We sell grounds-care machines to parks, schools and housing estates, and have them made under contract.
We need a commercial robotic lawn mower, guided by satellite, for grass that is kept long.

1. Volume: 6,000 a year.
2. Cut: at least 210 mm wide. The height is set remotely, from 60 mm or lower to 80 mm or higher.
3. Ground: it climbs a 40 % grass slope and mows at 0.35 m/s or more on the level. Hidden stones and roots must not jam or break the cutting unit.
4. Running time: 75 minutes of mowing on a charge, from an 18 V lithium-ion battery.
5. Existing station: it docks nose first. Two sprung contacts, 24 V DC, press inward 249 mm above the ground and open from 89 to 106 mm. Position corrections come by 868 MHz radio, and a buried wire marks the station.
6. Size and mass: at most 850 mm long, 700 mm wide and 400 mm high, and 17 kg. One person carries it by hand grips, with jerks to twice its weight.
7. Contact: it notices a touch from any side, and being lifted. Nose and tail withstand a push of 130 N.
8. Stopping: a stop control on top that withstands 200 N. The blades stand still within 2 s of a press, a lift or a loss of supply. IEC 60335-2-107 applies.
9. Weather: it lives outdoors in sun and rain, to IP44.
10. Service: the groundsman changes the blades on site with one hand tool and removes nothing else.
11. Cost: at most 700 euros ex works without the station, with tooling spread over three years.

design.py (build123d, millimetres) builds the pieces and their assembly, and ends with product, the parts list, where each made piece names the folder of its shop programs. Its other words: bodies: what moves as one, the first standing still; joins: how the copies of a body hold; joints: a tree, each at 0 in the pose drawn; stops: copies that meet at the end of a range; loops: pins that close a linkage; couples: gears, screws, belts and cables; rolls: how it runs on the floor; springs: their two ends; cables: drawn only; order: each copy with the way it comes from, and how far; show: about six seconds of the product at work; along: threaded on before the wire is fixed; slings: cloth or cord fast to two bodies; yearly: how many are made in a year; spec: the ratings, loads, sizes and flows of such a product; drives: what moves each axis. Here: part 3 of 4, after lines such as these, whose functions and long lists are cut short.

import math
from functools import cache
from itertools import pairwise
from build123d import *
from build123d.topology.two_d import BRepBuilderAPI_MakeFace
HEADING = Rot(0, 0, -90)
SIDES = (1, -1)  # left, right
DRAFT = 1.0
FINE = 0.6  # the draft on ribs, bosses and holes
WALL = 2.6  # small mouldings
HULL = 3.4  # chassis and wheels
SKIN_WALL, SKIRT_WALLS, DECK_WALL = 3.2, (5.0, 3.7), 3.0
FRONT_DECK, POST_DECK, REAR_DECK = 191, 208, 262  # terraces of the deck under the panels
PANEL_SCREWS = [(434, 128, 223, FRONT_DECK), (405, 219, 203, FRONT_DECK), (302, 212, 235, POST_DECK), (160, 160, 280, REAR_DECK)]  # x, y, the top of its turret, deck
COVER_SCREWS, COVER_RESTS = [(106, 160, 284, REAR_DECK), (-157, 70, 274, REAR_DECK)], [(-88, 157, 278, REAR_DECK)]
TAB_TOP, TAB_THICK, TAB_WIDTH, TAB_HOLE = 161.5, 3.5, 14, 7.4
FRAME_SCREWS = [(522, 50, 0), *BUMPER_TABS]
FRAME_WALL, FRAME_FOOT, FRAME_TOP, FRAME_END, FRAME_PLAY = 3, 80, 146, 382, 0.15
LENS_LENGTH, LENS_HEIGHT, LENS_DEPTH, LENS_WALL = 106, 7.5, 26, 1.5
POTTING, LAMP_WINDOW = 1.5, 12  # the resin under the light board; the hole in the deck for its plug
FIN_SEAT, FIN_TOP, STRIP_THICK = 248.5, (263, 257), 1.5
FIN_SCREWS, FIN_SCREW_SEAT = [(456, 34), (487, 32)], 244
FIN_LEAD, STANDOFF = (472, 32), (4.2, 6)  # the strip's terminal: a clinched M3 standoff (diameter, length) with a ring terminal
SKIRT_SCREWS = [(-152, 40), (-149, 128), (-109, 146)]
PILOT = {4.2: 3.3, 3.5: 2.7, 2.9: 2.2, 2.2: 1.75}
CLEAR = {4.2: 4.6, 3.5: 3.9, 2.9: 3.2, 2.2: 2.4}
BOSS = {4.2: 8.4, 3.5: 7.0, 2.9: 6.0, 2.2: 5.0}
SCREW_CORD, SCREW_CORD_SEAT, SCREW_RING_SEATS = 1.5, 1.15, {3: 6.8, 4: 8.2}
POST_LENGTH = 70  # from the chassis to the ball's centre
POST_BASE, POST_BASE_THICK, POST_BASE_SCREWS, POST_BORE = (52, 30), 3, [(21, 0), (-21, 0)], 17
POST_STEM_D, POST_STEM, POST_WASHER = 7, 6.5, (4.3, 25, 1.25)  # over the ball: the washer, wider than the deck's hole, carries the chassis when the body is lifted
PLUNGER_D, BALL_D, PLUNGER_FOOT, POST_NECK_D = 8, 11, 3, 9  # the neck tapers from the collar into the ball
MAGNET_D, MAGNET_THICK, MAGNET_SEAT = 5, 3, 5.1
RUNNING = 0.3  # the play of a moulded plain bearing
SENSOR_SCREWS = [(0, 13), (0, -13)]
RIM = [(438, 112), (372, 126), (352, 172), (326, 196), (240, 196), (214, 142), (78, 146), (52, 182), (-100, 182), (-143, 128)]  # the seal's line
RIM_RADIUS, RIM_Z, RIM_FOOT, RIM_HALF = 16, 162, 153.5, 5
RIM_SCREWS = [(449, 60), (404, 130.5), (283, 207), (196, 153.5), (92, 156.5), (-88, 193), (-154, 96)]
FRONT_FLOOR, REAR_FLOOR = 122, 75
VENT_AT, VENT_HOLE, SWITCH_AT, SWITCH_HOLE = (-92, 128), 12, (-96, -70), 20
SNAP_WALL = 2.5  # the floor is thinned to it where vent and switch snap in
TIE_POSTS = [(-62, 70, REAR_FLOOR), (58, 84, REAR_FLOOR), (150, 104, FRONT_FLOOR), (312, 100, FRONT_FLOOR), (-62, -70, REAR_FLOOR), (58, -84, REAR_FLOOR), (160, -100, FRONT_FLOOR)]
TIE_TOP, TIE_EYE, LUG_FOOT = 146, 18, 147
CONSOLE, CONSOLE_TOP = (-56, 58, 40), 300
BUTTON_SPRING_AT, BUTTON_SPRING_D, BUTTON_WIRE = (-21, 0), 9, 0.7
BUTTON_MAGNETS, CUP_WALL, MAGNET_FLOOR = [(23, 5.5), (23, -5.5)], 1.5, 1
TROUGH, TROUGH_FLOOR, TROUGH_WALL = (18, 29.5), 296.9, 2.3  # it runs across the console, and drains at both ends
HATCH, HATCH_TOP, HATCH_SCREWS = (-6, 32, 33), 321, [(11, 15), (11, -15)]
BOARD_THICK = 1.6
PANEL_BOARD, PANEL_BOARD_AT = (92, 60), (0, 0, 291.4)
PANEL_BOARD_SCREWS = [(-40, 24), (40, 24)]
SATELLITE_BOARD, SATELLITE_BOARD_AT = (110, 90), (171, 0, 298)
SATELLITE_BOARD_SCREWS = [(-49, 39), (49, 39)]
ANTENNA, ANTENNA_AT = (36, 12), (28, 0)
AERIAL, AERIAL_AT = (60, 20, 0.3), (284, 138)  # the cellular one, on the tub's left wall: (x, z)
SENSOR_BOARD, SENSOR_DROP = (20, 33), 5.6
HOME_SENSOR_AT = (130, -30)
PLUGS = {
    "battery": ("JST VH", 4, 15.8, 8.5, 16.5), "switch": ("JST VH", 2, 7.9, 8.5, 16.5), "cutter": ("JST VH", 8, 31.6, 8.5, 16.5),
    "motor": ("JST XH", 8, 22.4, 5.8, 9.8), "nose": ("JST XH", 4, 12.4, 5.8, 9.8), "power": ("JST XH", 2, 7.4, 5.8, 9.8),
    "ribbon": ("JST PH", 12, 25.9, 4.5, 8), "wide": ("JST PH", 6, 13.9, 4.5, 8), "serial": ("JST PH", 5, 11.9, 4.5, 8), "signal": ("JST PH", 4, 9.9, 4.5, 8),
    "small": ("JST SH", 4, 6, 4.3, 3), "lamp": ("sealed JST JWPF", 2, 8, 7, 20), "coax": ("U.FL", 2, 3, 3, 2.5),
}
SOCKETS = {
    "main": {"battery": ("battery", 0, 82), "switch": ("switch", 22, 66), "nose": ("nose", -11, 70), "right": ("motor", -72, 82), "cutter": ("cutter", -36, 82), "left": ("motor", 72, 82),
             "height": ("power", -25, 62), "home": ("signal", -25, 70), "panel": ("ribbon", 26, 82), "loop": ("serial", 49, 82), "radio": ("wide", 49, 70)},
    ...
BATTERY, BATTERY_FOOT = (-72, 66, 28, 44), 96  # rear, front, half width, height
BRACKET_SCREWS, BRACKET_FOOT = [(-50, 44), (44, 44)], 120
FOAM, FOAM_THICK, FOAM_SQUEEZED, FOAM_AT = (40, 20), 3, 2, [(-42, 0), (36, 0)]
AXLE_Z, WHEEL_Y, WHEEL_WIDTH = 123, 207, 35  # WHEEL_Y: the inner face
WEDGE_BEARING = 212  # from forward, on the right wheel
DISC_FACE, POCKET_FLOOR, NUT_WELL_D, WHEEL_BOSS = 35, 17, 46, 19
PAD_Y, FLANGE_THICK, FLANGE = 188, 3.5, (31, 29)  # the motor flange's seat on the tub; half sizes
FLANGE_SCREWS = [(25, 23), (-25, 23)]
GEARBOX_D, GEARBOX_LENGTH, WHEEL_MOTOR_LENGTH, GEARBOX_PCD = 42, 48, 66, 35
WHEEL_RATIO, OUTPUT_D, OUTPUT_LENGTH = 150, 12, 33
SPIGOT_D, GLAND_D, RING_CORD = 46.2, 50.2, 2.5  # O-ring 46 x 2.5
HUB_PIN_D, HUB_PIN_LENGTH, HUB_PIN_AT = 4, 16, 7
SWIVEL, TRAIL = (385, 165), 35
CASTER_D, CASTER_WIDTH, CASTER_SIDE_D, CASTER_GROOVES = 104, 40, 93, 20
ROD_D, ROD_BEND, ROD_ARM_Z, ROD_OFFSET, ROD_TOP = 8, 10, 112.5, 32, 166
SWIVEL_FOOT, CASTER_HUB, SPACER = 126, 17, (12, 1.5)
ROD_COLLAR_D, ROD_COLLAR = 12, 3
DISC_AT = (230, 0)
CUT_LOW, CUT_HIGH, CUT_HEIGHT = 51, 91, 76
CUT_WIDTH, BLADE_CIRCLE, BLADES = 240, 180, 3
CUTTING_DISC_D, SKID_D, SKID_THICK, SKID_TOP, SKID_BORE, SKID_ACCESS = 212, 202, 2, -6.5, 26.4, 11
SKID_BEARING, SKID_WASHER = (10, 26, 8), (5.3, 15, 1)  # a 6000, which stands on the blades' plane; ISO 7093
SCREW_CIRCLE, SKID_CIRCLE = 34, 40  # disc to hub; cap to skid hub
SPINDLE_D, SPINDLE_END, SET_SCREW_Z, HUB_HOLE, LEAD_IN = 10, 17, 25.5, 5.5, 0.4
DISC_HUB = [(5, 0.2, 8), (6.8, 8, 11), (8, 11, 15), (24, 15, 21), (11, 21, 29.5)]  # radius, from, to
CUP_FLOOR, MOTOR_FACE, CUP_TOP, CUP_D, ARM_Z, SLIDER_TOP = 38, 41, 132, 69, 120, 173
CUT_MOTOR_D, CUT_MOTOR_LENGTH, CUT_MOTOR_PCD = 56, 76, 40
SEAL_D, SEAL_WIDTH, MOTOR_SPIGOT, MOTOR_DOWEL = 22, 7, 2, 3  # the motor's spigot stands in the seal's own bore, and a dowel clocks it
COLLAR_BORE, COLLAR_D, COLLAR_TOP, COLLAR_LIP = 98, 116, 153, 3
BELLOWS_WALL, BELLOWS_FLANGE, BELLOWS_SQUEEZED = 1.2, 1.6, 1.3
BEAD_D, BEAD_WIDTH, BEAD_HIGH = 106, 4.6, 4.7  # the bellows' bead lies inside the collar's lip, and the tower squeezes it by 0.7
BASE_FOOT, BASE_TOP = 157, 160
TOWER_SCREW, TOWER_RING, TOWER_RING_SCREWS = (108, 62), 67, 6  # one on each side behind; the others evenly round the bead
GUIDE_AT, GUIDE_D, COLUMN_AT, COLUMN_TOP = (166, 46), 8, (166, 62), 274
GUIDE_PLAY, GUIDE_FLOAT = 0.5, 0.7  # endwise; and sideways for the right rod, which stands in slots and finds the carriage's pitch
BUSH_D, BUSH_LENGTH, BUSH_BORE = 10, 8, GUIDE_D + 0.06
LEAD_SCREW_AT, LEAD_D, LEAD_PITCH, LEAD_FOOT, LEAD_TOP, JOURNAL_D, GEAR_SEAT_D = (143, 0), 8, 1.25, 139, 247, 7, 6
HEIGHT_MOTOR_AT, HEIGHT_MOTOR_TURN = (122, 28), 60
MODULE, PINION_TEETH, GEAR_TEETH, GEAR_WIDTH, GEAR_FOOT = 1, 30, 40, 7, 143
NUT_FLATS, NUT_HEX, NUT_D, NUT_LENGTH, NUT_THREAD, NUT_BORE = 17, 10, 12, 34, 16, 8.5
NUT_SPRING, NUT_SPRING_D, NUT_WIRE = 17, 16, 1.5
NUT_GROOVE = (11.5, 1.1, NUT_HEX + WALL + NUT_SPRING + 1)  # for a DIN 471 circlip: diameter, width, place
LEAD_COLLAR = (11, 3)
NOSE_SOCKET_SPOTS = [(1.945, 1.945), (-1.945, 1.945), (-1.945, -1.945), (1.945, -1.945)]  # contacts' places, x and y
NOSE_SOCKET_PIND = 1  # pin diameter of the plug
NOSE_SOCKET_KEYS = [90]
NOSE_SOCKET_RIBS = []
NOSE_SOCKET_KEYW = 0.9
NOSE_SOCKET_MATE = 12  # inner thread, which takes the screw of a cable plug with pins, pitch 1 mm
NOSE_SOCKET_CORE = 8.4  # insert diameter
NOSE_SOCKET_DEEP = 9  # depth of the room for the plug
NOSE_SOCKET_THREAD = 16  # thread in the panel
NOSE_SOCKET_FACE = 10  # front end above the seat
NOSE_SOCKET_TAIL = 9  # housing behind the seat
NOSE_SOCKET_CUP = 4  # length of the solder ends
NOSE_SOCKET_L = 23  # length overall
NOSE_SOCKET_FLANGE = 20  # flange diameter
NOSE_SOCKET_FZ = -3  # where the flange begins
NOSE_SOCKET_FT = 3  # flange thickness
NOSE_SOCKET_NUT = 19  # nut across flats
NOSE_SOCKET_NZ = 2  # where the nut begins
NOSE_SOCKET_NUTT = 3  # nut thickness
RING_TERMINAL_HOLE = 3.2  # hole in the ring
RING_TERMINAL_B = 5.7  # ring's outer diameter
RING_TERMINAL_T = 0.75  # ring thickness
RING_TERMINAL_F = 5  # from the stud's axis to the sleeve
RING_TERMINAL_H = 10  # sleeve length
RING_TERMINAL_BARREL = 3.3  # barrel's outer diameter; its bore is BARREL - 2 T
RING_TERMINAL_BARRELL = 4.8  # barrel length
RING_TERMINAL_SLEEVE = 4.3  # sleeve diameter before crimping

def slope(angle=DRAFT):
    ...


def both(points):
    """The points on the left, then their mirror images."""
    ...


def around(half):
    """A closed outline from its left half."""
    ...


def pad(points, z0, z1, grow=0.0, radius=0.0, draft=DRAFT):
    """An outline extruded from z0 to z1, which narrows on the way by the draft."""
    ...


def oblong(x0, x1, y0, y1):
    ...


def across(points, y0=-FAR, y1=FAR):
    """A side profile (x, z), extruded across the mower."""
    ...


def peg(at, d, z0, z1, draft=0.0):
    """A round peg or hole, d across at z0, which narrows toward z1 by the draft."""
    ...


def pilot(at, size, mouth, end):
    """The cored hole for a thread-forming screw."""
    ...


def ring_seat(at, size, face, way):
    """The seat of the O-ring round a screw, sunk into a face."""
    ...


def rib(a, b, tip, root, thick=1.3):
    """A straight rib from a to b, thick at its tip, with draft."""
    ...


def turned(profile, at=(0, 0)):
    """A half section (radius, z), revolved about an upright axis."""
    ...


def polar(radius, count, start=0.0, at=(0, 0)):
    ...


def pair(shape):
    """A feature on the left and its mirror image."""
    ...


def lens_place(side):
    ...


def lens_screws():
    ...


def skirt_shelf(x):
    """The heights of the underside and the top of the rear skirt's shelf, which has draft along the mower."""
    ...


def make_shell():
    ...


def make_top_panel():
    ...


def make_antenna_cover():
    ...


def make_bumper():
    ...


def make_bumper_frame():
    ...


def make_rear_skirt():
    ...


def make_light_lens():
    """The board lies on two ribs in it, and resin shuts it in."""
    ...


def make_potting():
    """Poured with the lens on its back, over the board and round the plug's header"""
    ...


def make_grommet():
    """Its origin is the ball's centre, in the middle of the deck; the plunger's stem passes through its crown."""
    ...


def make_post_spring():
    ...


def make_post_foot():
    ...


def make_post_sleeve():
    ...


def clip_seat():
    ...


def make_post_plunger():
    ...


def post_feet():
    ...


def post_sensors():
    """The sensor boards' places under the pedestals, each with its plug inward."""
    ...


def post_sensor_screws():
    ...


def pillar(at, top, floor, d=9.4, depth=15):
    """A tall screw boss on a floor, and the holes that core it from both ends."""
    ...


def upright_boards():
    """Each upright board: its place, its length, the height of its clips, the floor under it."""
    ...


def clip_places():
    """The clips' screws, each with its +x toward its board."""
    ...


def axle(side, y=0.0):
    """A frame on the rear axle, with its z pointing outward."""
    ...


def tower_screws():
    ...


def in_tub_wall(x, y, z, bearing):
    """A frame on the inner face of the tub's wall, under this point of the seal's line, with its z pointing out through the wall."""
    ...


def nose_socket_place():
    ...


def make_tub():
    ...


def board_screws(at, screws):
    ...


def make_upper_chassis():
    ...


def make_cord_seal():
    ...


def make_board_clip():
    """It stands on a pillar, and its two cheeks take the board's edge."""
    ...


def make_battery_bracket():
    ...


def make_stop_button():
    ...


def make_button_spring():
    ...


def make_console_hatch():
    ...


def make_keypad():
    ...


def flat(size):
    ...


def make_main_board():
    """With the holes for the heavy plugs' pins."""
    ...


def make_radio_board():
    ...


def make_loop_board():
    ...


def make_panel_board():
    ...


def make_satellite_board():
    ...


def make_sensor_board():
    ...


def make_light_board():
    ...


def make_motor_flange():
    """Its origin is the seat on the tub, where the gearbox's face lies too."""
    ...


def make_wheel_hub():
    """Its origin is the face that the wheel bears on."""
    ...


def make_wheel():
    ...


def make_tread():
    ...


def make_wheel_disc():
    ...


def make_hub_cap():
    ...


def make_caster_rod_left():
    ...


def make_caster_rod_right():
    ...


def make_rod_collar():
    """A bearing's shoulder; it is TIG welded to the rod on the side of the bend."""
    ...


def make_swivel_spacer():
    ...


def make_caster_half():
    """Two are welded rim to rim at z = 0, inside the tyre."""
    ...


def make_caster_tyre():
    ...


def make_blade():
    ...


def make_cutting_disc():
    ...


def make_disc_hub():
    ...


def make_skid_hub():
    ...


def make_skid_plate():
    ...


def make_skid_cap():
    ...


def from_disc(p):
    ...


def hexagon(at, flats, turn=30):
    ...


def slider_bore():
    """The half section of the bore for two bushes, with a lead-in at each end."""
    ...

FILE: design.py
def make_carriage():
    r, (gx, gy), nut = CUP_D / 2, from_disc(GUIDE_AT), from_disc(LEAD_SCREW_AT)
    foot, seal, bore = r - (ARM_Z - CUP_FLOOR) * slope(), MOTOR_FACE - MOTOR_SPIGOT - SEAL_WIDTH, SEAL_D / 2
    with BuildPart() as carriage:
        add(turned([(0, seal - 1.5), (13.4, seal - 1.5), (13.6, CUP_FLOOR), (foot, CUP_FLOOR), (r, ARM_Z), (r - 0.2, CUP_TOP), (0, CUP_TOP)]))
        add(pad(around([(-8, r - 3), (gx + 9, gy + 8.2), (gx - 8.5, gy + 8.2), (gx - 8.5, 15), (nut[0] - 13, 13)]), ARM_Z, ARM_Z + 3, radius=5))
        add([peg(p, BUSH_D + 4.6, SLIDER_TOP, ARM_Z + 1, -FINE) for p in both([(gx, gy)])])
        add(rib((gx, -gy), (gx, gy), SLIDER_TOP - 6, ARM_Z + 1, 2.2))
        rake = across([(gx - 10, ARM_Z), (0, ARM_Z), (0, CUP_TOP - 2), (-24, CUP_TOP), (gx + 4, SLIDER_TOP - 6), (gx - 10, SLIDER_TOP - 6)])
        add(pair(rib((gx, gy), (-10, r - 3.6), SLIDER_TOP, ARM_Z + 1, 1.8) & rake))
        add([pad(hexagon(nut, NUT_FLATS + 5.4), ARM_Z + 1, ARM_Z + NUT_HEX + WALL), rib((nut[0] + 9, 0), (gx, 0), ARM_Z + NUT_HEX, ARM_Z + 1, 2)])
        home = from_disc(HOME_SENSOR_AT)
        add([rib(home, (nut[0] - 3, -9), ARM_Z + 3, ARM_Z, 6), peg(home, MAGNET_D + 4, ARM_Z, ARM_Z + 5, DRAFT)])
        add(peg(home, MAGNET_SEAT, ARM_Z, ARM_Z + MAGNET_THICK), mode=Mode.SUBTRACT)
        add(turned([(0, 30), (8, 30), (8, seal), (bore, seal), (bore, MOTOR_FACE - 0.6), (bore + 0.4, MOTOR_FACE), (foot - WALL, MOTOR_FACE), (r - WALL + 0.2, CUP_TOP), (0, CUP_TOP)]), mode=Mode.SUBTRACT)
        # ribs that lead the motor down onto its spigot, and its dowel
        can, lead = CUT_MOTOR_D / 2 + 0.3, MOTOR_FACE + 30
        ramp = turned([(can, MOTOR_FACE - 1), (can + 0.4, lead), (r - WALL, lead + 14), (foot - 1, MOTOR_FACE - 1)])
        add([rib(a, b, lead + 14, MOTOR_FACE - 1) & ramp for a, b in zip(polar(can - 1, 4), polar(r, 4))] + [peg((CUT_MOTOR_PCD / 2, 0), MOTOR_DOWEL - 0.1, MOTOR_FACE - 1, MOTOR_FACE + 3, 3)])
        add([ring_seat(p, 4, MOTOR_FACE, -1) for p in polar(CUT_MOTOR_PCD / 2, 4, 45)], mode=Mode.SUBTRACT)
        add([*(peg(p, 4.5, CUP_FLOOR, MOTOR_FACE) for p in polar(CUT_MOTOR_PCD / 2, 4, 45)), *(turned(slider_bore(), p) for p in both([(gx, gy)]))], mode=Mode.SUBTRACT)
        add([peg(p, 9, ARM_Z, ARM_Z + 3) for p in polar(TOWER_RING, TOWER_RING_SCREWS, 30)[2:4]], mode=Mode.SUBTRACT)  # for the driver of two tower screws
        add([pad(hexagon(nut, NUT_FLATS + 0.5), ARM_Z, ARM_Z + NUT_HEX, draft=FINE), peg(nut, NUT_D + 0.4, ARM_Z, SLIDER_TOP)], mode=Mode.SUBTRACT)
    return carriage.part


def bellows_line():
    """The middle of its wall, from the cup's floor up to the tub's collar."""
    low, high = CUP_FLOOR - BELLOWS_SQUEEZED + BELLOWS_FLANGE, COLLAR_TOP - CUT_HEIGHT - HULL - 1
    return [((37.5, 46)[k % 2], low + 1 + (high - low - 1) * k / 7) for k in range(8)]


def make_bellows():
    z0, z1, line = CUP_FLOOR - BELLOWS_SQUEEZED, COLLAR_TOP - CUT_HEIGHT, bellows_line()
    half, r0, r1 = BELLOWS_WALL * 0.9, (BEAD_D - BEAD_WIDTH) / 2, (BEAD_D + BEAD_WIDTH) / 2
    bead = [(r1, z1), (r1, z1 + BELLOWS_FLANGE), (r1 - 1.3, z1 + BEAD_HIGH), (r0 + 1.3, z1 + BEAD_HIGH), (r0, z1 + BELLOWS_FLANGE)]
    with BuildPart() as bellows:
        add(turned([(26, z0), (line[0][0] + half, z0), *((r + half, z) for r, z in line), (line[-1][0] + half, z1), *bead, (line[-1][0] - half, z1 + BELLOWS_FLANGE),
                    *((r - half, z) for r, z in line[::-1]), (line[0][0] - half - 0.6, z0 + BELLOWS_FLANGE), (26, z0 + BELLOWS_FLANGE)]))
    return bellows.part


def make_bellows_ring():
    seat = CUP_FLOOR - BELLOWS_SQUEEZED
    with BuildPart() as ring:
        add(turned([(14, CUP_FLOOR), (25.5, CUP_FLOOR), (25.6, seat), (34, seat), (33.8, seat - 2.6), (14, seat - 2.6)]))
        add([peg(p, 4.5, seat - 3, CUP_FLOOR) for p in polar(CUT_MOTOR_PCD / 2, 4, 45)], mode=Mode.SUBTRACT)
    return ring.part


# ================================================================ height drive
def height_motor_place():
    return Pos(*HEIGHT_MOTOR_AT, BASE_TOP) * Rot(0, 0, HEIGHT_MOTOR_TURN) * Rot(180, 0, 0)


def height_motor_screws():
    return [tuple((height_motor_place() * Pos(*p)).position)[:2] for p in polar(15.5, 3, 30, (0, -7))]


def rod_sockets(d, floor, mouth):
    """The guide rods' sockets, with draft and a lead-in: a hole on the left and a slot on the right."""
    r, way, (x, y) = d / 2, math.copysign(1, mouth - floor), GUIDE_AT
    wide = r + abs(mouth - floor) * slope(0.5)
    side = [(r, floor), (wide, mouth - way * LEAD_IN), (wide + LEAD_IN, mouth)]
    slot = across([(x + u, z) for u, z in side] + [(x - u, z) for u, z in side[::-1]], -y - GUIDE_FLOAT, GUIDE_FLOAT - y)
    return [slot, *(turned([(0, floor), *side, (0, mouth)], (x, v)) for v in (y, -y - GUIDE_FLOAT, GUIDE_FLOAT - y))]


def make_tower():
    cx, cy = COLUMN_AT
    uprights = [pillar(p, COLUMN_TOP, BASE_TOP, 10.4) for p in both([COLUMN_AT])]
    gusset = rib((cx - 40, cy), (cx + 18, cy), COLUMN_TOP, BASE_TOP - 1, 1.4) & across([(cx - 40, BASE_TOP - 1), (cx + 18, BASE_TOP - 1), (cx + 7, BASE_TOP + 56), (cx, BASE_TOP + 56), (cx, BASE_TOP + 76), (cx - 8, BASE_TOP + 76)])
    spokes = [Pos(*DISC_AT) * Rot(0, 0, 30 + 360 * k / TOWER_RING_SCREWS) for k in range(TOWER_RING_SCREWS)]
    with BuildPart() as tower:
        add([pad(oblong(96, 200, -71, 71), BASE_FOOT, BASE_TOP, radius=8), peg(DISC_AT, COLLAR_D + 6, BASE_FOOT, BASE_TOP, DRAFT)])
        add([s * pad(oblong(45, TOWER_RING + 8, -9, 9), BASE_FOOT, BASE_TOP, radius=7) for s in spokes])
        # a rib stands over the bead, and spokes lead to the screws
        add([peg(DISC_AT, 91, BASE_TOP - 1, BASE_TOP + 8, DRAFT), peg(DISC_AT, BEAD_D + 2.2, BASE_TOP - 1, BASE_TOP + 8, DRAFT) - peg(DISC_AT, BEAD_D - 2.2, BASE_TOP - 1, BASE_TOP + 8, -DRAFT)])
        add([s * rib((44, 0), (TOWER_RING - 5, 0), BASE_TOP + 7, BASE_TOP - 1, 2) for s in spokes])
        add([c for c, _ in uprights] + pair(gusset) + [peg(p, GUIDE_D + 6.4, BASE_TOP - 1, CUT_LOW + ARM_Z, DRAFT) for p in both([GUIDE_AT])])
        add([peg(p, BOSS[2.2], BASE_FOOT + SENSOR_DROP, BASE_TOP - 1, -DRAFT) for p in board_screws(HOME_SENSOR_AT, SENSOR_SCREWS)])
        add(peg(LEAD_SCREW_AT, JOURNAL_D + 6, BASE_FOOT + 1, GEAR_FOOT + GEAR_WIDTH + RUNNING, DRAFT))
        add([rib((99, s * 68), (cx, s * (cy + 4)), BASE_TOP + 6, BASE_TOP - 1, 1.6) for s in SIDES])
        holes = [peg(DISC_AT, 86, BASE_FOOT, BASE_TOP + 8, -DRAFT), peg(LEAD_SCREW_AT, JOURNAL_D + RUNNING, 140, BASE_TOP), peg(HEIGHT_MOTOR_AT, 12.3, BASE_FOOT, BASE_TOP)]
        holes += rod_sockets(GUIDE_D + 0.04, BASE_TOP, CUT_LOW + ARM_Z) + [peg(p, CLEAR[4.2], BASE_FOOT, BASE_TOP) for p in tower_screws()]
        holes += [pilot(p, 2.2, BASE_FOOT + SENSOR_DROP, BASE_FOOT) for p in board_screws(HOME_SENSOR_AT, SENSOR_SCREWS)]
        add(holes + [peg(p, 3.4, BASE_FOOT, BASE_TOP) for p in height_motor_screws()] + [c for _, cores in uprights for c in cores], mode=Mode.SUBTRACT)
    return tower.part


def make_tower_cap():
    (cx, cy), stop = COLUMN_AT, CUT_HIGH + SLIDER_TOP
    plan = oblong(cx - 11, cx + 11, -cy - 10, cy + 10)
    with BuildPart() as cap:
        add(pad(plan, COLUMN_TOP - 3.5, COLUMN_TOP + WALL, radius=5))
        add(pad(plan, COLUMN_TOP - 3.5, COLUMN_TOP, -2.2, 5), mode=Mode.SUBTRACT)
        add([peg(p, GUIDE_D + 6, stop, COLUMN_TOP + 1, -DRAFT) for p in both([GUIDE_AT])])
        add([*rod_sockets(GUIDE_D + 0.1, COLUMN_TOP, stop), *(peg(p, CLEAR[4.2], COLUMN_TOP, COLUMN_TOP + WALL) for p in both([COLUMN_AT]))], mode=Mode.SUBTRACT)
    return cap.part


def make_guide_rod():
    with BuildPart() as rod:
        add(peg((0, 0), GUIDE_D, 0, COLUMN_TOP - BASE_TOP - GUIDE_PLAY))
        chamfer(rod.edges().filter_by(GeomType.CIRCLE), LEAD_IN)
    return rod.part


def lead_screw_stem():
    """Its half section under the collar: the gear's seat, the shoulder that the gear is pressed up to, and the journal."""
    foot, shoulder, seat = LEAD_FOOT - BASE_TOP, GEAR_FOOT + GEAR_WIDTH - BASE_TOP, GEAR_SEAT_D / 2
    return [(0, foot), (seat - LEAD_IN, foot), (seat, foot + LEAD_IN), (seat, shoulder), (JOURNAL_D / 2, shoulder), (JOURNAL_D / 2, 0)]


def make_lead_screw():
    """M8 from its collar to its tip, knurled where the gear sits. Its origin is the collar's underside."""
    top, (collar, high), r, blank = LEAD_TOP - BASE_TOP, LEAD_COLLAR, LEAD_D / 2, (LEAD_D - 0.65 * LEAD_PITCH) / 2
    with BuildPart() as screw:
        add(turned([*lead_screw_stem(), (collar / 2, 0), (collar / 2, high), (blank, high), (blank, high + 2), (r, high + 2), (r, top - 1), (r - 1, top), (0, top)]))
    return screw.part


def make_lead_nut():
    neck, width, groove = NUT_GROOVE
    r = NUT_D / 2
    with BuildPart() as nut:
        add(pad(hexagon((0, 0), NUT_FLATS, 0), 0, NUT_HEX, draft=0))
        add(turned([(0, 0), (r, 0), (r, groove), (neck / 2, groove), (neck / 2, groove + width), (r, groove + width), (r, NUT_LENGTH - LEAD_IN), (r - LEAD_IN, NUT_LENGTH), (0, NUT_LENGTH)]))
        add([peg((0, 0), LEAD_D, 0, NUT_THREAD), peg((0, 0), NUT_BORE, NUT_THREAD, NUT_LENGTH)], mode=Mode.SUBTRACT)
    return nut.part


def make_nut_spring():
    return ring(NUT_SPRING_D - 2 * NUT_WIRE, NUT_SPRING_D, NUT_SPRING)


def toothed(teeth, backlash=RUNNING):
    """An involute spur gear's outline, with a tooth on +x."""
    pitch = MODULE * teeth / 2
    base, root, tip = pitch * math.cos(math.radians(20)), pitch - 1.25 * MODULE, pitch + MODULE
    involute = lambda r: math.sqrt(max(r * r / base / base - 1, 0)) - math.acos(min(base / r, 1))
    half = lambda r: (math.pi * MODULE / 2 - backlash / 2) / (2 * pitch) + involute(pitch) - involute(r)
    flank = lambda k, s: [Vector(r, 0).rotate(Axis.Z, 360 * k / teeth + s * math.degrees(half(r))) for r in (root, pitch - 0.4 * MODULE, pitch + 0.3 * MODULE, tip)]
    edges = []
    for k in range(teeth):
        up, down = flank(k, -1), flank(k, 1)[::-1]
        edges += [Edge.make_spline(up), Edge.make_line(up[-1], down[0]), Edge.make_spline(down), Edge.make_line(down[-1], flank(k + 1, -1)[0])]
    return Face(Wire(edges))


def spur_gear(teeth, bore):
    with BuildPart() as gear:
        extrude(toothed(teeth), GEAR_WIDTH, dir=(0, 0, 1))
        rim = MODULE * teeth / 2 - 3.4
        add([turned([(5.5, z0), (rim, z0), (rim - 0.2, z1), (5.7, z1)]) for z0, z1 in ((0, 2.3), (GEAR_WIDTH, GEAR_WIDTH - 2.3))], mode=Mode.SUBTRACT)
        add(bore, mode=Mode.SUBTRACT)
    return gear.part


def make_pinion():
    return spur_gear(PINION_TEETH, peg((0, 0), 5.91, 0, GEAR_WIDTH) - pad(oblong(-4, 4, 2.48, 5), 0, GEAR_WIDTH, draft=0))


def make_screw_gear():
    return spur_gear(GEAR_TEETH, peg((0, 0), GEAR_SEAT_D - 0.08, 0, GEAR_WIDTH))


# ================================================================ bought parts
def ring(bore, outside, thick):
    with BuildPart() as part:
        add(peg((0, 0), outside, 0, thick))
        add(peg((0, 0), bore, 0, thick), mode=Mode.SUBTRACT)
    return part.part


def revolved(profile):
    with BuildPart() as part:
        add(turned(profile))
    return part.part


def make_pan_screw(d, length, head, high, point=0.0):
    with BuildPart() as screw:
        add(turned([(0, -length), (d * (0.1 if point else 0.38), -length), (d / 2, (point or 0.12 * d) - length), (d / 2, 0), (head / 2, 0), (head / 2, 0.55 * high), (0.32 * head, high), (0, high)]))
        add(pad(hexagon((0, 0), 0.8 * d), high, 0.4 * high, draft=0), mode=Mode.SUBTRACT)
    return screw.part


def make_tapping_screw(d, length):
    return make_pan_screw(d, length, 1.9 * d, 0.83 * d, 0.8 * d)


def make_cap_screw():
    with BuildPart() as screw:
        add([peg((0, 0), 5, 0, -25), peg((0, 0), 8.5, 0, 5)])
        add(pad(hexagon((0, 0), 4), 5, 2.5, draft=0), mode=Mode.SUBTRACT)
    return screw.part


def make_countersunk_screw():
    with BuildPart() as screw:
        add(turned([(0, -10), (1.6, -10), (2, -9.6), (2, -2.48), (4.48, 0), (0, 0)]))
        add(pad(hexagon((0, 0), 2.5), 0, -1.8, draft=0), mode=Mode.SUBTRACT)
    return screw.part


def make_set_screw():
    with BuildPart() as screw:
        add(turned([(0, -6), (1.55, -6), (2, -5.5), (2, 0), (0, 0)]))
        add(pad(hexagon((0, 0), 2), 0, -2.3, draft=0), mode=Mode.SUBTRACT)
    return screw.part


def make_blade_screw():
    with BuildPart() as screw:
        add(turned([(0, -8), (1.6, -8), (2, -7.6), (2, -1), (2.75, -1), (2.75, 0), (5, 0), (5, 1), (3.5, 2.4), (0, 2.4)]))
        add(pad(hexagon((0, 0), 3), 2.4, 0.6, draft=0), mode=Mode.SUBTRACT)
    return screw.part


def make_wheel_nut():
    with BuildPart() as nut:
        add([pad(hexagon((0, 0), 18), 0, 10.8, draft=0), peg((0, 0), 16.9, 10.8, 14.4, 19)])
        add(peg((0, 0), 12, 0, 14.4), mode=Mode.SUBTRACT)
    return nut.part


def make_open_ring(bore, outside, thick, gap):
    with BuildPart() as clip:
        add(ring(bore, outside, thick))
        add(pad(oblong(0, outside, -gap / 2, gap / 2), 0, thick, draft=0), mode=Mode.SUBTRACT)
    return clip.part


def make_lock_washer(d):
    r = d / 2
    return revolved([(r - 0.15, 0.2), (r + 0.2, 0), (6.2, 0), (7.7, 0.35), (7.7, 0.65), (6.2, 1), (r + 0.2, 1), (r - 0.15, 0.8)])


def make_o_ring(bore, cord):
    with BuildPart() as seal:
        Torus((bore + cord) / 2, cord / 2)
    return seal.part


def make_shaft_seal(d):
    """22 across and 7 wide; the air side lies on z = 0."""
    r = d / 2
    return revolved([(11, 0), (11, 7), (9.6, 7), (9.6, 1.6), (r + 1.8, 1.6), (r + 1.8, 5.6), (r + 0.6, 5.6), (r, 4.6), (r, 4.2), (r + 0.7, 2), (r + 0.7, 0)])


def make_gearmotor_case():
    """The gearbox's face lies on z = 0; motor and Hall board are behind it."""
    r, gears, end = GEARBOX_D / 2, -GEARBOX_LENGTH, -GEARBOX_LENGTH - WHEEL_MOTOR_LENGTH
    with BuildPart() as case:
        add(turned([(6.03, -0.5), (9, -0.5), (9, 0), (r, 0), (r, -9), (r - 0.5, -9), (r - 0.5, gears + 8), (r, gears + 8), (r, gears), (r - 0.3, gears - 0.5), (r - 0.3, end + 2), (r - 2, end), (8, end), (8, end - 3), (0, end - 3), (0, end + 1), (2.53, end + 1), (2.53, end + 8),
                    (10.5, end + 8), (10.5, gears - 6), (2.53, gears - 6), (2.53, gears + 2), (17, gears + 2), (17, -12), (6.03, -12)]))
        add([peg(p, 3, 0, -7) for p in polar(GEARBOX_PCD / 2, 4, 45)], mode=Mode.SUBTRACT)
        add(pad(oblong(-7, 7, 10, 17), end + 1, end - 6, draft=0))
    return case.part


def make_gearmotor_rotor():
    """Magnet, shaft and the first stage's sun."""
    gears, end = -GEARBOX_LENGTH, -GEARBOX_LENGTH - WHEEL_MOTOR_LENGTH
    return revolved([(0, end + 1.2), (2.5, end + 1.2), (2.5, end + 8.2), (10, end + 8.2), (10, gears - 6.2), (2.5, gears - 6.2), (2.5, gears + 2.2), (4, gears + 2.2), (4, gears + 10), (0, gears + 10)])


def make_gearmotor_output():
    """The planet carriers with the output shaft, cross-drilled for the hub's pin."""
    r = OUTPUT_D / 2
    with BuildPart() as shaft:
        add(turned([(0, OUTPUT_LENGTH), (r - 0.9, OUTPUT_LENGTH), (r, OUTPUT_LENGTH - 2), (r, -12.1), (16.5, -12.1), (16.5, 2.5 - GEARBOX_LENGTH), (4.3, 2.5 - GEARBOX_LENGTH), (4.3, 10.5 - GEARBOX_LENGTH), (0, 10.5 - GEARBOX_LENGTH)]))
        with Locations((0, 0, WHEEL_Y + HUB_PIN_AT - PAD_Y)):
            Cylinder(HUB_PIN_D / 2, 2 * OUTPUT_D, rotation=(0, 90, 0), mode=Mode.SUBTRACT)
    return shaft.part


def make_cutting_motor_stator():
    """Can, end shields and wound stack; the front shield has a spigot and a dowel hole."""
    r, z0, z1, spigot = CUT_MOTOR_D / 2, MOTOR_FACE, MOTOR_FACE + CUT_MOTOR_LENGTH, SEAL_D / 2 - 0.03
    with BuildPart() as stator:
        add(turned([(9, z0 - MOTOR_SPIGOT), (spigot - LEAD_IN, z0 - MOTOR_SPIGOT), (spigot, z0 - MOTOR_SPIGOT + LEAD_IN), (spigot, z0), (r, z0), (r, z1 - 1.5), (r - 1.5, z1), (15, z1), (14.5, z1 + 6), (9, z1 + 6), (9, z1 + 4), (13, z1 + 4), (13, z1 - 4), (26, z1 - 4), (26, z1 - 14), (15.5, z1 - 14), (15.5, z0 + 20), (26, z0 + 20), (26, z0 + 10), (13, z0 + 10), (13, z0 + 2), (9, z0 + 2)]))
        add([*(peg(p, 4, z0, z0 + 8) for p in polar(CUT_MOTOR_PCD / 2, 4, 45)), peg((CUT_MOTOR_PCD / 2, 0), MOTOR_DOWEL, z0, z0 + 4)], mode=Mode.SUBTRACT)
        add(pad(oblong(-25, -17, -7, 7), z1 - 1, z1 + 4, draft=0))
    return stator.part


def make_cutting_motor_rotor():
    r, z0, z1 = SPINDLE_D / 2, MOTOR_FACE, MOTOR_FACE + CUT_MOTOR_LENGTH
    with BuildPart() as rotor:
        add(turned([(0, SPINDLE_END + 12), (2.5, SPINDLE_END + 12), (2.5, SPINDLE_END), (r - 0.6, SPINDLE_END), (r, SPINDLE_END + 1.2), (r, z0 + 10), (7, z0 + 10), (7, z0 + 20), (15, z0 + 20), (15, z1 - 14), (7, z1 - 14), (7, z1 - 4), (r, z1 - 4), (r, z1 + 10), (0, z1 + 10)]))
        add(pad(oblong(r - 0.5, r + 1, -4, 4), SPINDLE_END, SET_SCREW_Z + 3, draft=0), mode=Mode.SUBTRACT)
    return rotor.part


def make_height_motor():
    """37 mm spur gear motor: the gearbox's front lies on z = 0, its middle 7 from the shaft."""
    with BuildPart() as motor:
        add([peg((0, -7), 37, 0, -22), peg((0, -7), 34.5, -22, -52.8), peg((0, -7), 10, -52.8, -55.3), peg((0, 0), 12, 0, 6)])
        add([pad(oblong(x - 0.25, x + 0.25, -8.5, -5.5), -52.8, -58.8, draft=0) for x in (-11, 11)])
        add([peg((0, 0), 6.06, -6, 6), *(peg(p, 3, 0, -3.5) for p in polar(15.5, 6, 30, (0, -7)))], mode=Mode.SUBTRACT)
    return motor.part


def make_height_motor_shaft():
    with BuildPart() as shaft:
        add(peg((0, 0), 6, -5.9, 21))
        add(pad(oblong(-4, 4, 2.5, 5), 9, 21, draft=0), mode=Mode.SUBTRACT)
    return shaft.part


def make_battery():
    x0, x1, half, high = BATTERY
    with BuildPart() as pack:
        with BuildSketch(Plane.YZ.offset(x0)):
            with Locations((0, BATTERY_FOOT + high / 2)):
                RectangleRounded(2 * half, high, 9)
        extrude(amount=x1 - x0)
    return pack.part


def make_vent():
    """Like the switch, it is snapped into a floor whose underside lies on z = 0."""
    r = VENT_HOLE / 2
    return revolved([(0, -4), (7, -4), (8, -3), (8, 0), (r, 0), (r, SNAP_WALL), (r + 0.5, SNAP_WALL), (r - 0.5, SNAP_WALL + 4), (4, SNAP_WALL + 4), (4, -2), (0, -2)])


def make_main_switch():
    r = SWITCH_HOLE / 2
    with BuildPart() as switch:
        add(turned([(0, -2), (r + 0.8, -2), (r + 1.5, 0), (r, 0), (r, SNAP_WALL), (r + 0.5, SNAP_WALL), (r - 0.5, SNAP_WALL + 5), (r - 0.5, 14), (0, 14)]))
        add([pad(oblong(-7, 7, -2, 2), -1, -6, draft=8), *(pad(oblong(x - 0.4, x + 0.4, -2.4, 2.4), 13, 22, draft=0) for x in (-3.5, 3.5))])
    return switch.part


def make_cable_tie(eye):
    """A push-mount tie, closed; its eye looks along x."""
    with BuildPart() as tie:
        add([peg((0, 0), PILOT[4.2] + 0.4, 0, -7), pad(oblong(-3, 3, -3, 3), 0, 3, draft=0)])
        add(Pos(-1.8, 0, eye / 2 + 3) * Rot(0, 90, 0) * (peg((0, 0), eye + 2, 0, 3.6) - peg((0, 0), eye, 0, 3.6)))
    return tie.part


def make_nose_socket_shell():
    with BuildPart() as shell:
        with Locations((0, 0, -NOSE_SOCKET_TAIL)):
            Cylinder(NOSE_SOCKET_THREAD / 2, NOSE_SOCKET_TAIL + NOSE_SOCKET_FACE, align=(Align.CENTER, Align.CENTER, Align.MIN))
        with Locations((0, 0, NOSE_SOCKET_FZ)):
            Cylinder(NOSE_SOCKET_FLANGE / 2, NOSE_SOCKET_FT, align=(Align.CENTER, Align.CENTER, Align.MIN))
        chamfer(shell.faces().sort_by(Axis.Z)[-1].edges(), 0.4)
        Cylinder(NOSE_SOCKET_MATE / 2, 3 * NOSE_SOCKET_L, mode=Mode.SUBTRACT)
    return shell.part


def make_nose_socket_insert():
    with BuildPart() as insert:
        with Locations((0, 0, -NOSE_SOCKET_TAIL)):
            Cylinder(NOSE_SOCKET_MATE / 2 - 0.03, NOSE_SOCKET_TAIL + NOSE_SOCKET_FACE - NOSE_SOCKET_DEEP, align=(Align.CENTER, Align.CENTER, Align.MIN))
            Cylinder(NOSE_SOCKET_CORE / 2, NOSE_SOCKET_TAIL + NOSE_SOCKET_FACE - 0.5, align=(Align.CENTER, Align.CENTER, Align.MIN))
        for turn in NOSE_SOCKET_KEYS:  # keyways of the coding
            with Locations(Location((0, 0, NOSE_SOCKET_FACE), (0, 0, turn)) * Location((NOSE_SOCKET_CORE / 2, 0, 0))):
                Box(0.7, NOSE_SOCKET_KEYW, 2 * NOSE_SOCKET_DEEP, mode=Mode.SUBTRACT)
        for turn in NOSE_SOCKET_RIBS:  # coding B has a rib instead, so that no A plug enters
            with Locations(Location((0, 0, NOSE_SOCKET_FACE - 0.5 - NOSE_SOCKET_DEEP / 2), (0, 0, turn)) * Location((NOSE_SOCKET_CORE / 2, 0, 0))):
                Box(1.2, NOSE_SOCKET_KEYW, NOSE_SOCKET_DEEP)
        with Locations(*NOSE_SOCKET_SPOTS):
            Cylinder(NOSE_SOCKET_PIND / 2 + 0.23, 3 * NOSE_SOCKET_L, mode=Mode.SUBTRACT)
    return insert.part


def make_nose_socket_contacts():
    with BuildPart() as contacts:
        with BuildSketch(Plane.XY.offset(-NOSE_SOCKET_TAIL - NOSE_SOCKET_CUP)):
            with Locations(*NOSE_SOCKET_SPOTS):
                Circle(NOSE_SOCKET_PIND / 2 + 0.2)
        extrude(amount=NOSE_SOCKET_L - 0.8)
        for z, depth in ((NOSE_SOCKET_FACE - 0.8, -NOSE_SOCKET_DEEP), (-NOSE_SOCKET_TAIL - NOSE_SOCKET_CUP, NOSE_SOCKET_CUP - 0.8)):  # for the plug's pins, and for the solder
            with BuildSketch(Plane.XY.offset(z)):
                with Locations(*NOSE_SOCKET_SPOTS):
                    Circle(NOSE_SOCKET_PIND / 2 + 0.02)
            extrude(amount=depth, mode=Mode.SUBTRACT)
    return contacts.part

def make_nose_socket_nut():
    with BuildPart() as nut:
        with BuildSketch(Plane.XY.offset(NOSE_SOCKET_NZ)):
            RegularPolygon(NOSE_SOCKET_NUT / 2, 6, major_radius=False)
            Circle(NOSE_SOCKET_THREAD / 2 + 0.04, mode=Mode.SUBTRACT)
        extrude(amount=NOSE_SOCKET_NUTT)
    return nut.part


def make_nose_plug():
    """M12, angled, as it sits in its socket; the cable leaves along +x."""
    with BuildPart() as plug:
        add(turned([(0, 10.5), (4.35, 10.5), (4.35, 1.5), (6, 1.5), (6, 10), (10, 10), (10, 16), (9.5, 16), (9.5, 36), (8.5, 37), (0, 37)]))
        add(Pos(0, 0, 27.5) * Rot(0, 90, 0) * turned([(0, 0), (8, 0), (8, 20), (5, 29), (0, 29)]))
    return plug.part


def make_ring_terminal_terminal():
    with BuildPart() as terminal:
        with BuildSketch():
            Circle(RING_TERMINAL_B / 2)
            with Locations((RING_TERMINAL_F / 2 - 0.1, 0)):
                Rectangle(RING_TERMINAL_F - 0.2, 0.85 * RING_TERMINAL_BARREL)  # the neck, which runs into the barrel
            Circle(RING_TERMINAL_HOLE / 2, mode=Mode.SUBTRACT)
        extrude(amount=RING_TERMINAL_T)
        with BuildSketch(Plane.YZ.offset(RING_TERMINAL_F - 0.8)):
            with Locations((0, RING_TERMINAL_BARREL / 2)):
                Circle(RING_TERMINAL_BARREL / 2)
                Circle(RING_TERMINAL_BARREL / 2 - RING_TERMINAL_T, mode=Mode.SUBTRACT)
        extrude(amount=RING_TERMINAL_BARRELL)
    return terminal.part


def make_ring_terminal_sleeve():
    with BuildPart() as sleeve:
        with BuildSketch(Plane.YZ.offset(RING_TERMINAL_F)):
            with Locations((0, RING_TERMINAL_BARREL / 2)):
                Circle(RING_TERMINAL_SLEEVE / 2)
                Circle(RING_TERMINAL_BARREL / 2 + 0.03, mode=Mode.SUBTRACT)
        extrude(amount=RING_TERMINAL_H)
        fillet(sleeve.edges().filter_by(GeomType.CIRCLE).group_by(Axis.X)[-1].sort_by(SortBy.RADIUS)[-1], 0.2)
    return sleeve.part


def make_slab(outline, thick, radius):
    with BuildPart() as slab:
        add(pad(outline, 0, thick, radius=radius, draft=0))
    return slab.part


def make_slug(d, length):
    with BuildPart() as slug:
        add(peg((0, 0), d, 0, length))
    return slug.part


def make_plug(kind):
    """A shrouded header with its keyed plug in it."""
    _, _, length, width, high = PLUGS[kind]
    with BuildPart() as plug:
        add([pad(flat((length, width)), 0, 0.7 * high, draft=0), pad(flat((length - 1.2, width - 1.2)), 0, high, draft=0)])
        add(pad(oblong(-0.6, 0.6, width / 2 - 0.6, width), 0.3 * high, high, draft=0), mode=Mode.SUBTRACT)
    return plug.part


# ================================================================ places
CUTTER = Pos(*DISC_AT, CUT_HEIGHT)
FLIP = Rot(180, 0, 0)
WHEEL_TURN = {1: 0, -1: WEDGE_BEARING}


def wheel_place(side):
    return axle(side, WHEEL_Y) * Rot(0, 0, WHEEL_TURN[side])


def motor_place(side):
    return axle(side, PAD_Y) * Rot(0, 0, 90 + 90 * side)


def caster_place(side):
    return Pos(SWIVEL[0] - TRAIL, side * SWIVEL[1], CASTER_D / 2) * Rot(-side * 90, 0, 0)


def board_places():
    """Every board's place, by its kind."""
    main, radio, loop = (place for place, *_ in upright_boards())
    sensors = post_sensors() + [Pos(*HOME_SENSOR_AT, BASE_FOOT + SENSOR_DROP) * Rot(0, 0, 180)]
    return {"main": [main], "radio": [radio], "loop": [loop], "panel": [Pos(*PANEL_BOARD_AT) * Pos(0, 0, BOARD_THICK) * FLIP], "satellite": [Pos(*SATELLITE_BOARD_AT)], "sensor": sensors,
            "light": [lens_place(s) * Pos(0, 0, POTTING) for s in SIDES]}


def plug_place(kind, u, v):
    """On its board; a lamp's plug hangs under it."""
    return Pos(u, v) * FLIP if kind == "lamp" else Pos(u, v, BOARD_THICK) * Rot(0, 0, 90 * (kind == "small"))


def plugs(kind):
    """The plugs of one kind: their board's copy and their place."""
    return [(f"{board.title()} board-{k}", place * plug_place(*socket)) for board, sockets in SOCKETS.items() for k, place in enumerate(board_places()[board], 1) for socket in sockets.values() if socket[0] == kind]


def plugged(kind):
    return placed([p for _, p in plugs(kind)], make_plug(kind))


def terminal_places():
    """The ring terminals under the charging strips, with their barrels inward."""
    return [Pos(x, y, FIN_SEAT + STRIP_THICK - STANDOFF[1]) * Rot(0, 0, -math.copysign(90, y)) * FLIP for x, y in both([FIN_LEAD])]


def aerial_place():
    return in_tub_wall(AERIAL_AT[0], max(y for _, y in RIM), AERIAL_AT[1], 90) * FLIP


def screw_groups():
    """The thread-forming screws by size, then by job, in the order of their numbers."""
    down = lambda points, z: [Pos(p[0], p[1], z) for p in points]
    up = lambda points, z=None: [Pos(p[0], p[1], p[2] - DECK_WALL if z is None else z) * FLIP for p in points]
    return {
        "Screw 4.2x16": {"rim": down(both(RIM_SCREWS), RIM_Z + 3), "tower": down(tower_screws(), BASE_TOP), "tower cap": down(both([COLUMN_AT]), COLUMN_TOP + WALL), "bracket": down(both(BRACKET_SCREWS), BRACKET_FOOT + WALL),
                         "clips": [c * Pos(0, 0, 2.5) for c in clip_places()], "panel": up(both(PANEL_SCREWS)), "cover": up(both(COVER_SCREWS)), "bumper": up(both(FRAME_SCREWS), TAB_TOP - TAB_THICK - FRAME_WALL),
                         "skirt": [Pos(x, y, skirt_shelf(x)[0]) * FLIP for x, y in both(SKIRT_SCREWS)]},
        "Screw 3.5x13": {**{side: [axle(s, PAD_Y) * Pos(x, y, FLANGE_THICK) for x, y in both(FLANGE_SCREWS)] for side, s in (("left flange", 1), ("right flange", -1))},
                         "post feet": [p for x, y, z in post_feet() for p in down(board_screws((x, y), POST_BASE_SCREWS), z + POST_BASE_THICK)],
                         "post tops": [Pos(x, y, z + POST_LENGTH + POST_STEM + POST_WASHER[2]) for x, y, z in post_feet()]},
        "Screw 2.9x16": {"lenses": down(lens_screws(), FRONT_DECK + LENS_HEIGHT)},
        "Screw 2.9x13": {"skid": [CUTTER * p for p in up(polar(SKID_CIRCLE / 2, 3), SKID_TOP - SKID_THICK - 2)], "fins": up(both(FIN_SCREWS), FIN_SCREW_SEAT), "hatch": up(HATCH_SCREWS, CONSOLE_TOP - HULL),
                         "satellite": up(board_screws(SATELLITE_BOARD_AT, both(SATELLITE_BOARD_SCREWS)), SATELLITE_BOARD_AT[2])},
        "Screw 2.2x6.5": {"sensors": [Pos(*p) * FLIP for p in post_sensor_screws()],
                          "home": down(board_screws(HOME_SENSOR_AT, SENSOR_SCREWS), BASE_FOOT + SENSOR_DROP + BOARD_THICK), "panel board": up(board_screws(PANEL_BOARD_AT, both(PANEL_BOARD_SCREWS)), PANEL_BOARD_AT[2])},
    }


def screwed(name, shape):
    return [HEADING * p * shape for places in screw_groups()[name].values() for p in places]


def placed(places, shape):
    return [HEADING * p * shape for p in places]


def gear_turn():
    """The bearing from the lead screw to the height motor."""
    return math.degrees(math.atan2(HEIGHT_MOTOR_AT[1] - LEAD_SCREW_AT[1], HEIGHT_MOTOR_AT[0] - LEAD_SCREW_AT[0]))


if __name__ == "__main__":
    feet = [Pos(*p) for p in post_feet()]
    swivels = [Pos(*p) for p in both([SWIVEL])]
    wheels, motors, casters = ([place(s) for s in SIDES] for place in (wheel_place, motor_place, caster_place))
    outputs = [w * Pos(0, 0, PAD_Y - WHEEL_Y) for w in wheels]
    pivots = [CUTTER * Rot(0, 0, 360 * k / BLADES) * Pos(BLADE_CIRCLE / 2, 0) for k in range(BLADES)]
    nut = Pos(*LEAD_SCREW_AT, CUT_HEIGHT + ARM_Z)
    spring_seat = NUT_HEX + WALL
    pinion_turn = Rot(0, 0, gear_turn() + 180 + 180 / PINION_TEETH)
    boards = board_places()
    small_bearings = [s * Pos(0, 0, z) for s in swivels for z in (SWIVEL_FOOT, RIM_Z - 7)] + [c * Pos(0, 0, z) for c in casters for z in (CASTER_HUB - 7, -CASTER_HUB)]
    collars = [s * Pos(0, 0, SWIVEL_FOOT - ROD_COLLAR) for s in swivels] + [c * Pos(0, 0, CASTER_HUB) for c in casters]
    lock_washers = [s * Pos(0, 0, RIM_Z) for s in swivels] + [c * Pos(0, 0, -CASTER_HUB - 1) for c in casters]
    gearbox_screws = [m * Pos(*p) for m in motors for p in polar(GEARBOX_PCD / 2, 4, 45)]
    small_rings = [p * Pos(0, 0, SCREW_CORD_SEAT / 2) for p in gearbox_screws + [Pos(*p, CONSOLE_TOP) * FLIP for p in HATCH_SCREWS]]
    bushes = [Pos(*p, CUT_HEIGHT + z) for p in both([GUIDE_AT]) for z in (ARM_Z + LEAD_IN, SLIDER_TOP - LEAD_IN - BUSH_LENGTH)]
    lenses = [lens_place(s) for s in SIDES]
    magnets = [f * Pos(0, 0, PLUNGER_FOOT) for f in feet] + [Pos(*p, TROUGH_FLOOR + MAGNET_FLOOR) for p in BUTTON_MAGNETS] + [Pos(*HOME_SENSOR_AT, CUT_HEIGHT + ARM_Z)]
    assembly = Compound(children=[
        HEADING * make_tub(),  # Tub-1
        HEADING * make_upper_chassis(),  # Upper chassis-1
        HEADING * make_cord_seal(),  # Cord seal-1
        HEADING * Pos(*VENT_AT, REAR_FLOOR - HULL) * make_vent(),  # Vent-1
        HEADING * Pos(*SWITCH_AT, REAR_FLOOR - HULL) * make_main_switch(),  # Main switch-1
        *placed([Pos(x, y, TIE_TOP) for x, y, _ in TIE_POSTS], make_cable_tie(TIE_EYE)),  # Cable tie
        HEADING * nose_socket_place() * make_nose_socket_shell(),  # Nose socket-1
        HEADING * nose_socket_place() * make_nose_socket_insert(),  # Socket insert-1
        HEADING * nose_socket_place() * make_nose_socket_contacts(),  # Socket contacts-1
        HEADING * nose_socket_place() * Pos(0, 0, HULL - NOSE_SOCKET_NZ) * make_nose_socket_nut(),  # Socket nut-1
        HEADING * nose_socket_place() * make_nose_plug(),  # Body plug-1
        HEADING * make_battery(),  # Battery-1
        *placed([Pos(*p, BATTERY_FOOT + BATTERY[3]) for p in FOAM_AT], make_slab(flat(FOAM), FOAM_THICK, 2)),  # Battery pad
        HEADING * make_battery_bracket(),  # Battery bracket-1
        *placed(boards["main"], make_main_board()),  # Main board
        *placed(boards["radio"], make_radio_board()),  # Radio board
        *placed(boards["loop"], make_loop_board()),  # Loop board
        *placed(boards["panel"], make_panel_board()),  # Panel board
        *placed(boards["satellite"], make_satellite_board()),  # Satellite board
        *placed(boards["sensor"], make_sensor_board()),  # Sensor board
        *placed(boards["light"], make_light_board()),  # Light board
        *placed(clip_places(), make_board_clip()),  # Board clip
        HEADING * boards["satellite"][0] * Pos(*ANTENNA_AT, BOARD_THICK) * make_slab(flat((ANTENNA[0], ANTENNA[0])), ANTENNA[1], 3),  # Antenna-1
        HEADING * aerial_place() * make_slab(flat(AERIAL), AERIAL[2], 2),  # Cellular aerial-1
        *plugged("battery"),  # Battery plug
        *plugged("switch"),  # Switch plug
        *plugged("cutter"),  # Cutter plug
        *plugged("motor"),  # Motor plug
        *plugged("nose"),  # Nose plug
        *plugged("power"),  # Power plug
        *plugged("ribbon"),  # Ribbon plug
        *plugged("wide"),  # Wide plug
        *plugged("serial"),  # Serial plug
        *plugged("signal"),  # Signal plug
        *plugged("small"),  # Small plug
        *plugged("lamp"),  # Lamp plug
        *plugged("coax"),  # Coax plug
        # drive wheels
        *placed(motors, make_gearmotor_case()),  # Wheel motor
        *placed(motors, make_gearmotor_rotor()),  # Wheel rotor
        *placed(outputs, make_gearmotor_output()),  # Wheel gear output
        *placed(motors, make_motor_flange()),  # Motor flange
        *placed(small_rings, make_o_ring(3, SCREW_CORD)),  # Small O-ring
        *placed([p * Pos(0, 0, FLANGE_THICK) for p in gearbox_screws], make_pan_screw(3, 8, 5.6, 2.4)),  # Gearbox screw
        *placed([m * Pos(0, 0, -1.7) for m in motors], make_o_ring(46, RING_CORD)),  # Flange O-ring
        *placed(motors, ring(15.9, 24, 6)),  # Axle bearing outer
        *placed(motors, ring(12, 15.8, 6)),  # Axle bearing inner
        *placed([m * Pos(0, 0, 14.5) * FLIP for m in motors], make_shaft_seal(OUTPUT_D)),  # Axle seal
        *placed(wheels, make_wheel_hub()),  # Wheel hub
        *placed([w * Pos(-HUB_PIN_LENGTH / 2, 0, HUB_PIN_AT) * Rot(0, 90, 0) for w in wheels], make_open_ring(2.4, HUB_PIN_D, HUB_PIN_LENGTH, 0.5)),  # Drive pin
        *placed(wheels, make_wheel()),  # Wheel
        *placed(wheels, make_tread()),  # Tread
        *placed(wheels, make_wheel_disc()),  # Wheel disc
        *placed([w * Pos(0, 0, WHEEL_BOSS + WALL) for w in wheels], ring(13, 24, 2.5)),  # Wheel washer
        *placed([w * Pos(0, 0, WHEEL_BOSS + WALL + 2.5) for w in wheels], make_wheel_nut()),  # Wheel nut
        *placed([w * Rot(0, 0, 60) for w in wheels], make_hub_cap()),  # Hub cap
        # casters
        HEADING * swivels[0] * make_caster_rod_left(),  # Left caster rod-1
        HEADING * swivels[1] * make_caster_rod_right(),  # Right caster rod-1
        *placed(collars, make_rod_collar()),  # Rod collar
        *placed([c * turn for c in casters for turn in (Pos(), FLIP)], make_caster_half()),  # Caster half
        *placed(casters, make_caster_tyre()),  # Caster tyre
        *placed([s * Pos(0, 0, SWIVEL_FOOT + 7) for s in swivels], make_swivel_spacer()),  # Swivel spacer
        *placed(small_bearings, ring(12.6, 22, 7)),  # Bearing outer
        *placed(small_bearings, ring(8, 12.5, 7)),  # Bearing inner
        *placed(lock_washers, make_lock_washer(ROD_D)),  # Lock washer
        # height drive
        HEADING * make_tower(),  # Tower-1
        HEADING * make_tower_cap(),  # Tower cap-1
        *placed([Pos(*p, BASE_TOP) for p in both([GUIDE_AT])], make_guide_rod()),  # Guide rod
        HEADING * height_motor_place() * make_height_motor(),  # Height motor-1
        HEADING * Pos(*HEIGHT_MOTOR_AT, BASE_TOP) * pinion_turn * FLIP * make_height_motor_shaft(),  # Height motor shaft-1
        *placed([Pos(*p, BASE_FOOT) * FLIP for p in height_motor_screws()], make_pan_screw(3, 6, 5.6, 2.4)),  # Height motor screw
        HEADING * Pos(*HEIGHT_MOTOR_AT, GEAR_FOOT + GEAR_WIDTH) * pinion_turn * FLIP * make_pinion(),  # Pinion-1
        HEADING * Pos(*LEAD_SCREW_AT, GEAR_FOOT) * Rot(0, 0, gear_turn()) * make_screw_gear(),  # Screw gear-1
        *placed([Pos(*p, GEAR_FOOT - 1) for p in (HEIGHT_MOTOR_AT, LEAD_SCREW_AT)], make_lock_washer(GEAR_SEAT_D)),  # Gear retainer
        HEADING * Pos(*LEAD_SCREW_AT, BASE_TOP) * make_lead_screw(),  # Lead screw-1
        HEADING * nut * Rot(0, 0, 30) * make_lead_nut(),  # Lead nut-1
        HEADING * nut * Pos(0, 0, spring_seat) * make_nut_spring(),  # Nut spring-1
        HEADING * nut * Pos(0, 0, spring_seat + NUT_SPRING) * ring(12.1, 18, 1),  # Nut shim-1
        HEADING * nut * Pos(0, 0, spring_seat + NUT_SPRING + 1) * make_open_ring(11.5, 15.4, 1, 2),  # Nut circlip-1
        # cutter
        HEADING * CUTTER * make_carriage(),  # Carriage-1
        *placed(bushes, ring(BUSH_BORE, BUSH_D, BUSH_LENGTH)),  # Guide bush
        HEADING * CUTTER * make_cutting_motor_stator(),  # Cutting motor-1
        HEADING * CUTTER * make_cutting_motor_rotor(),  # Cutting rotor-1
        *placed([CUTTER * Pos(0, 0, MOTOR_FACE + z) for z in (2, CUT_MOTOR_LENGTH - 4)], ring(SPINDLE_D + 0.04, 26, 8)),  # Spindle bearing
        HEADING * CUTTER * Pos(0, 0, MOTOR_FACE - MOTOR_SPIGOT - SEAL_WIDTH) * make_shaft_seal(SPINDLE_D),  # Spindle seal-1
        *placed([CUTTER * Pos(*p, MOTOR_FACE - SCREW_CORD_SEAT / 2) for p in polar(CUT_MOTOR_PCD / 2, 4, 45)], make_o_ring(4, SCREW_CORD)),  # Screw O-ring
        HEADING * CUTTER * make_bellows(),  # Bellows-1
        HEADING * CUTTER * make_bellows_ring(),  # Bellows ring-1
        *placed([CUTTER * Pos(*p, CUP_FLOOR - BELLOWS_SQUEEZED - 2.6) * FLIP for p in polar(CUT_MOTOR_PCD / 2, 4, 45)], make_pan_screw(4, 12, 8, 3.1)),  # Cutting motor screw
        HEADING * CUTTER * make_disc_hub(),  # Disc hub-1
        HEADING * CUTTER * Pos(SPINDLE_D / 2 + 5.5, 0, SET_SCREW_Z) * Rot(0, 90, 0) * make_set_screw(),  # Hub set screw-1
        HEADING * CUTTER * make_cutting_disc(),  # Cutting disc-1
        *placed([CUTTER * Pos(*p, DISC_HUB[2][1]) * FLIP for p in polar(SCREW_CIRCLE / 2, 3, 60)], make_countersunk_screw()),  # Disc screw
        *placed([p * Pos(0, 0, 1) * FLIP for p in pivots], revolved([(2, 0), (2.5, 0), (2.5, -8), (2, -8)])),  # Blade insert
        *placed(pivots, make_blade()),  # Blade
        *placed([p * FLIP for p in pivots], make_blade_screw()),  # Blade screw
        HEADING * CUTTER * make_skid_hub(),  # Skid hub-1
        HEADING * CUTTER * ring(15.2, *SKID_BEARING[1:]),  # Skid bearing outer-1
        HEADING * CUTTER * ring(SKID_BEARING[0], 15.1, SKID_BEARING[2]),  # Skid bearing inner-1
        HEADING * CUTTER * FLIP * ring(*SKID_WASHER),  # Skid washer-1
        HEADING * CUTTER * Pos(0, 0, -SKID_WASHER[2]) * FLIP * make_cap_screw(),  # Skid screw-1
        HEADING * CUTTER * Pos(0, 0, SKID_TOP - SKID_THICK) * make_skid_plate(),  # Skid plate-1
        HEADING * CUTTER * make_skid_cap(),  # Skid cap-1
        # console
        HEADING * make_stop_button(),  # Stop button-1
        HEADING * Pos(*BUTTON_SPRING_AT, CONSOLE_TOP) * make_button_spring(),  # Button spring-1
        HEADING * make_console_hatch(),  # Console hatch-1
        HEADING * Pos(0, 0, CONSOLE_TOP) * make_keypad(),  # Keypad-1
        # shell posts
        *placed(feet, make_post_foot()),  # Post foot
        *placed(feet, make_post_spring()),  # Post spring
        *placed(feet, make_post_sleeve()),  # Post sleeve
        *placed(feet, make_post_plunger()),  # Post plunger
        *placed([f * Pos(0, 0, clip_seat()) for f in feet], make_open_ring(6, 12, 0.7, 5.3)),  # Post clip
        *placed(magnets, make_slug(MAGNET_D, MAGNET_THICK)),  # Magnet
        *placed([f * Pos(0, 0, POST_LENGTH) for f in feet], make_grommet()),  # Grommet
        *placed([f * Pos(0, 0, POST_LENGTH + POST_STEM) for f in feet], ring(*POST_WASHER)),  # Post washer
        # body
        HEADING * make_shell(),  # Shell-1
        HEADING * make_top_panel(),  # Top panel-1
        HEADING * make_antenna_cover(),  # Antenna cover-1
        HEADING * make_bumper(),  # Bumper-1
        HEADING * make_bumper_frame(),  # Bumper frame-1
        HEADING * make_rear_skirt(),  # Rear skirt-1
        *placed(lenses, make_light_lens()),  # Light lens
        *placed(lenses, make_potting()),  # Potting
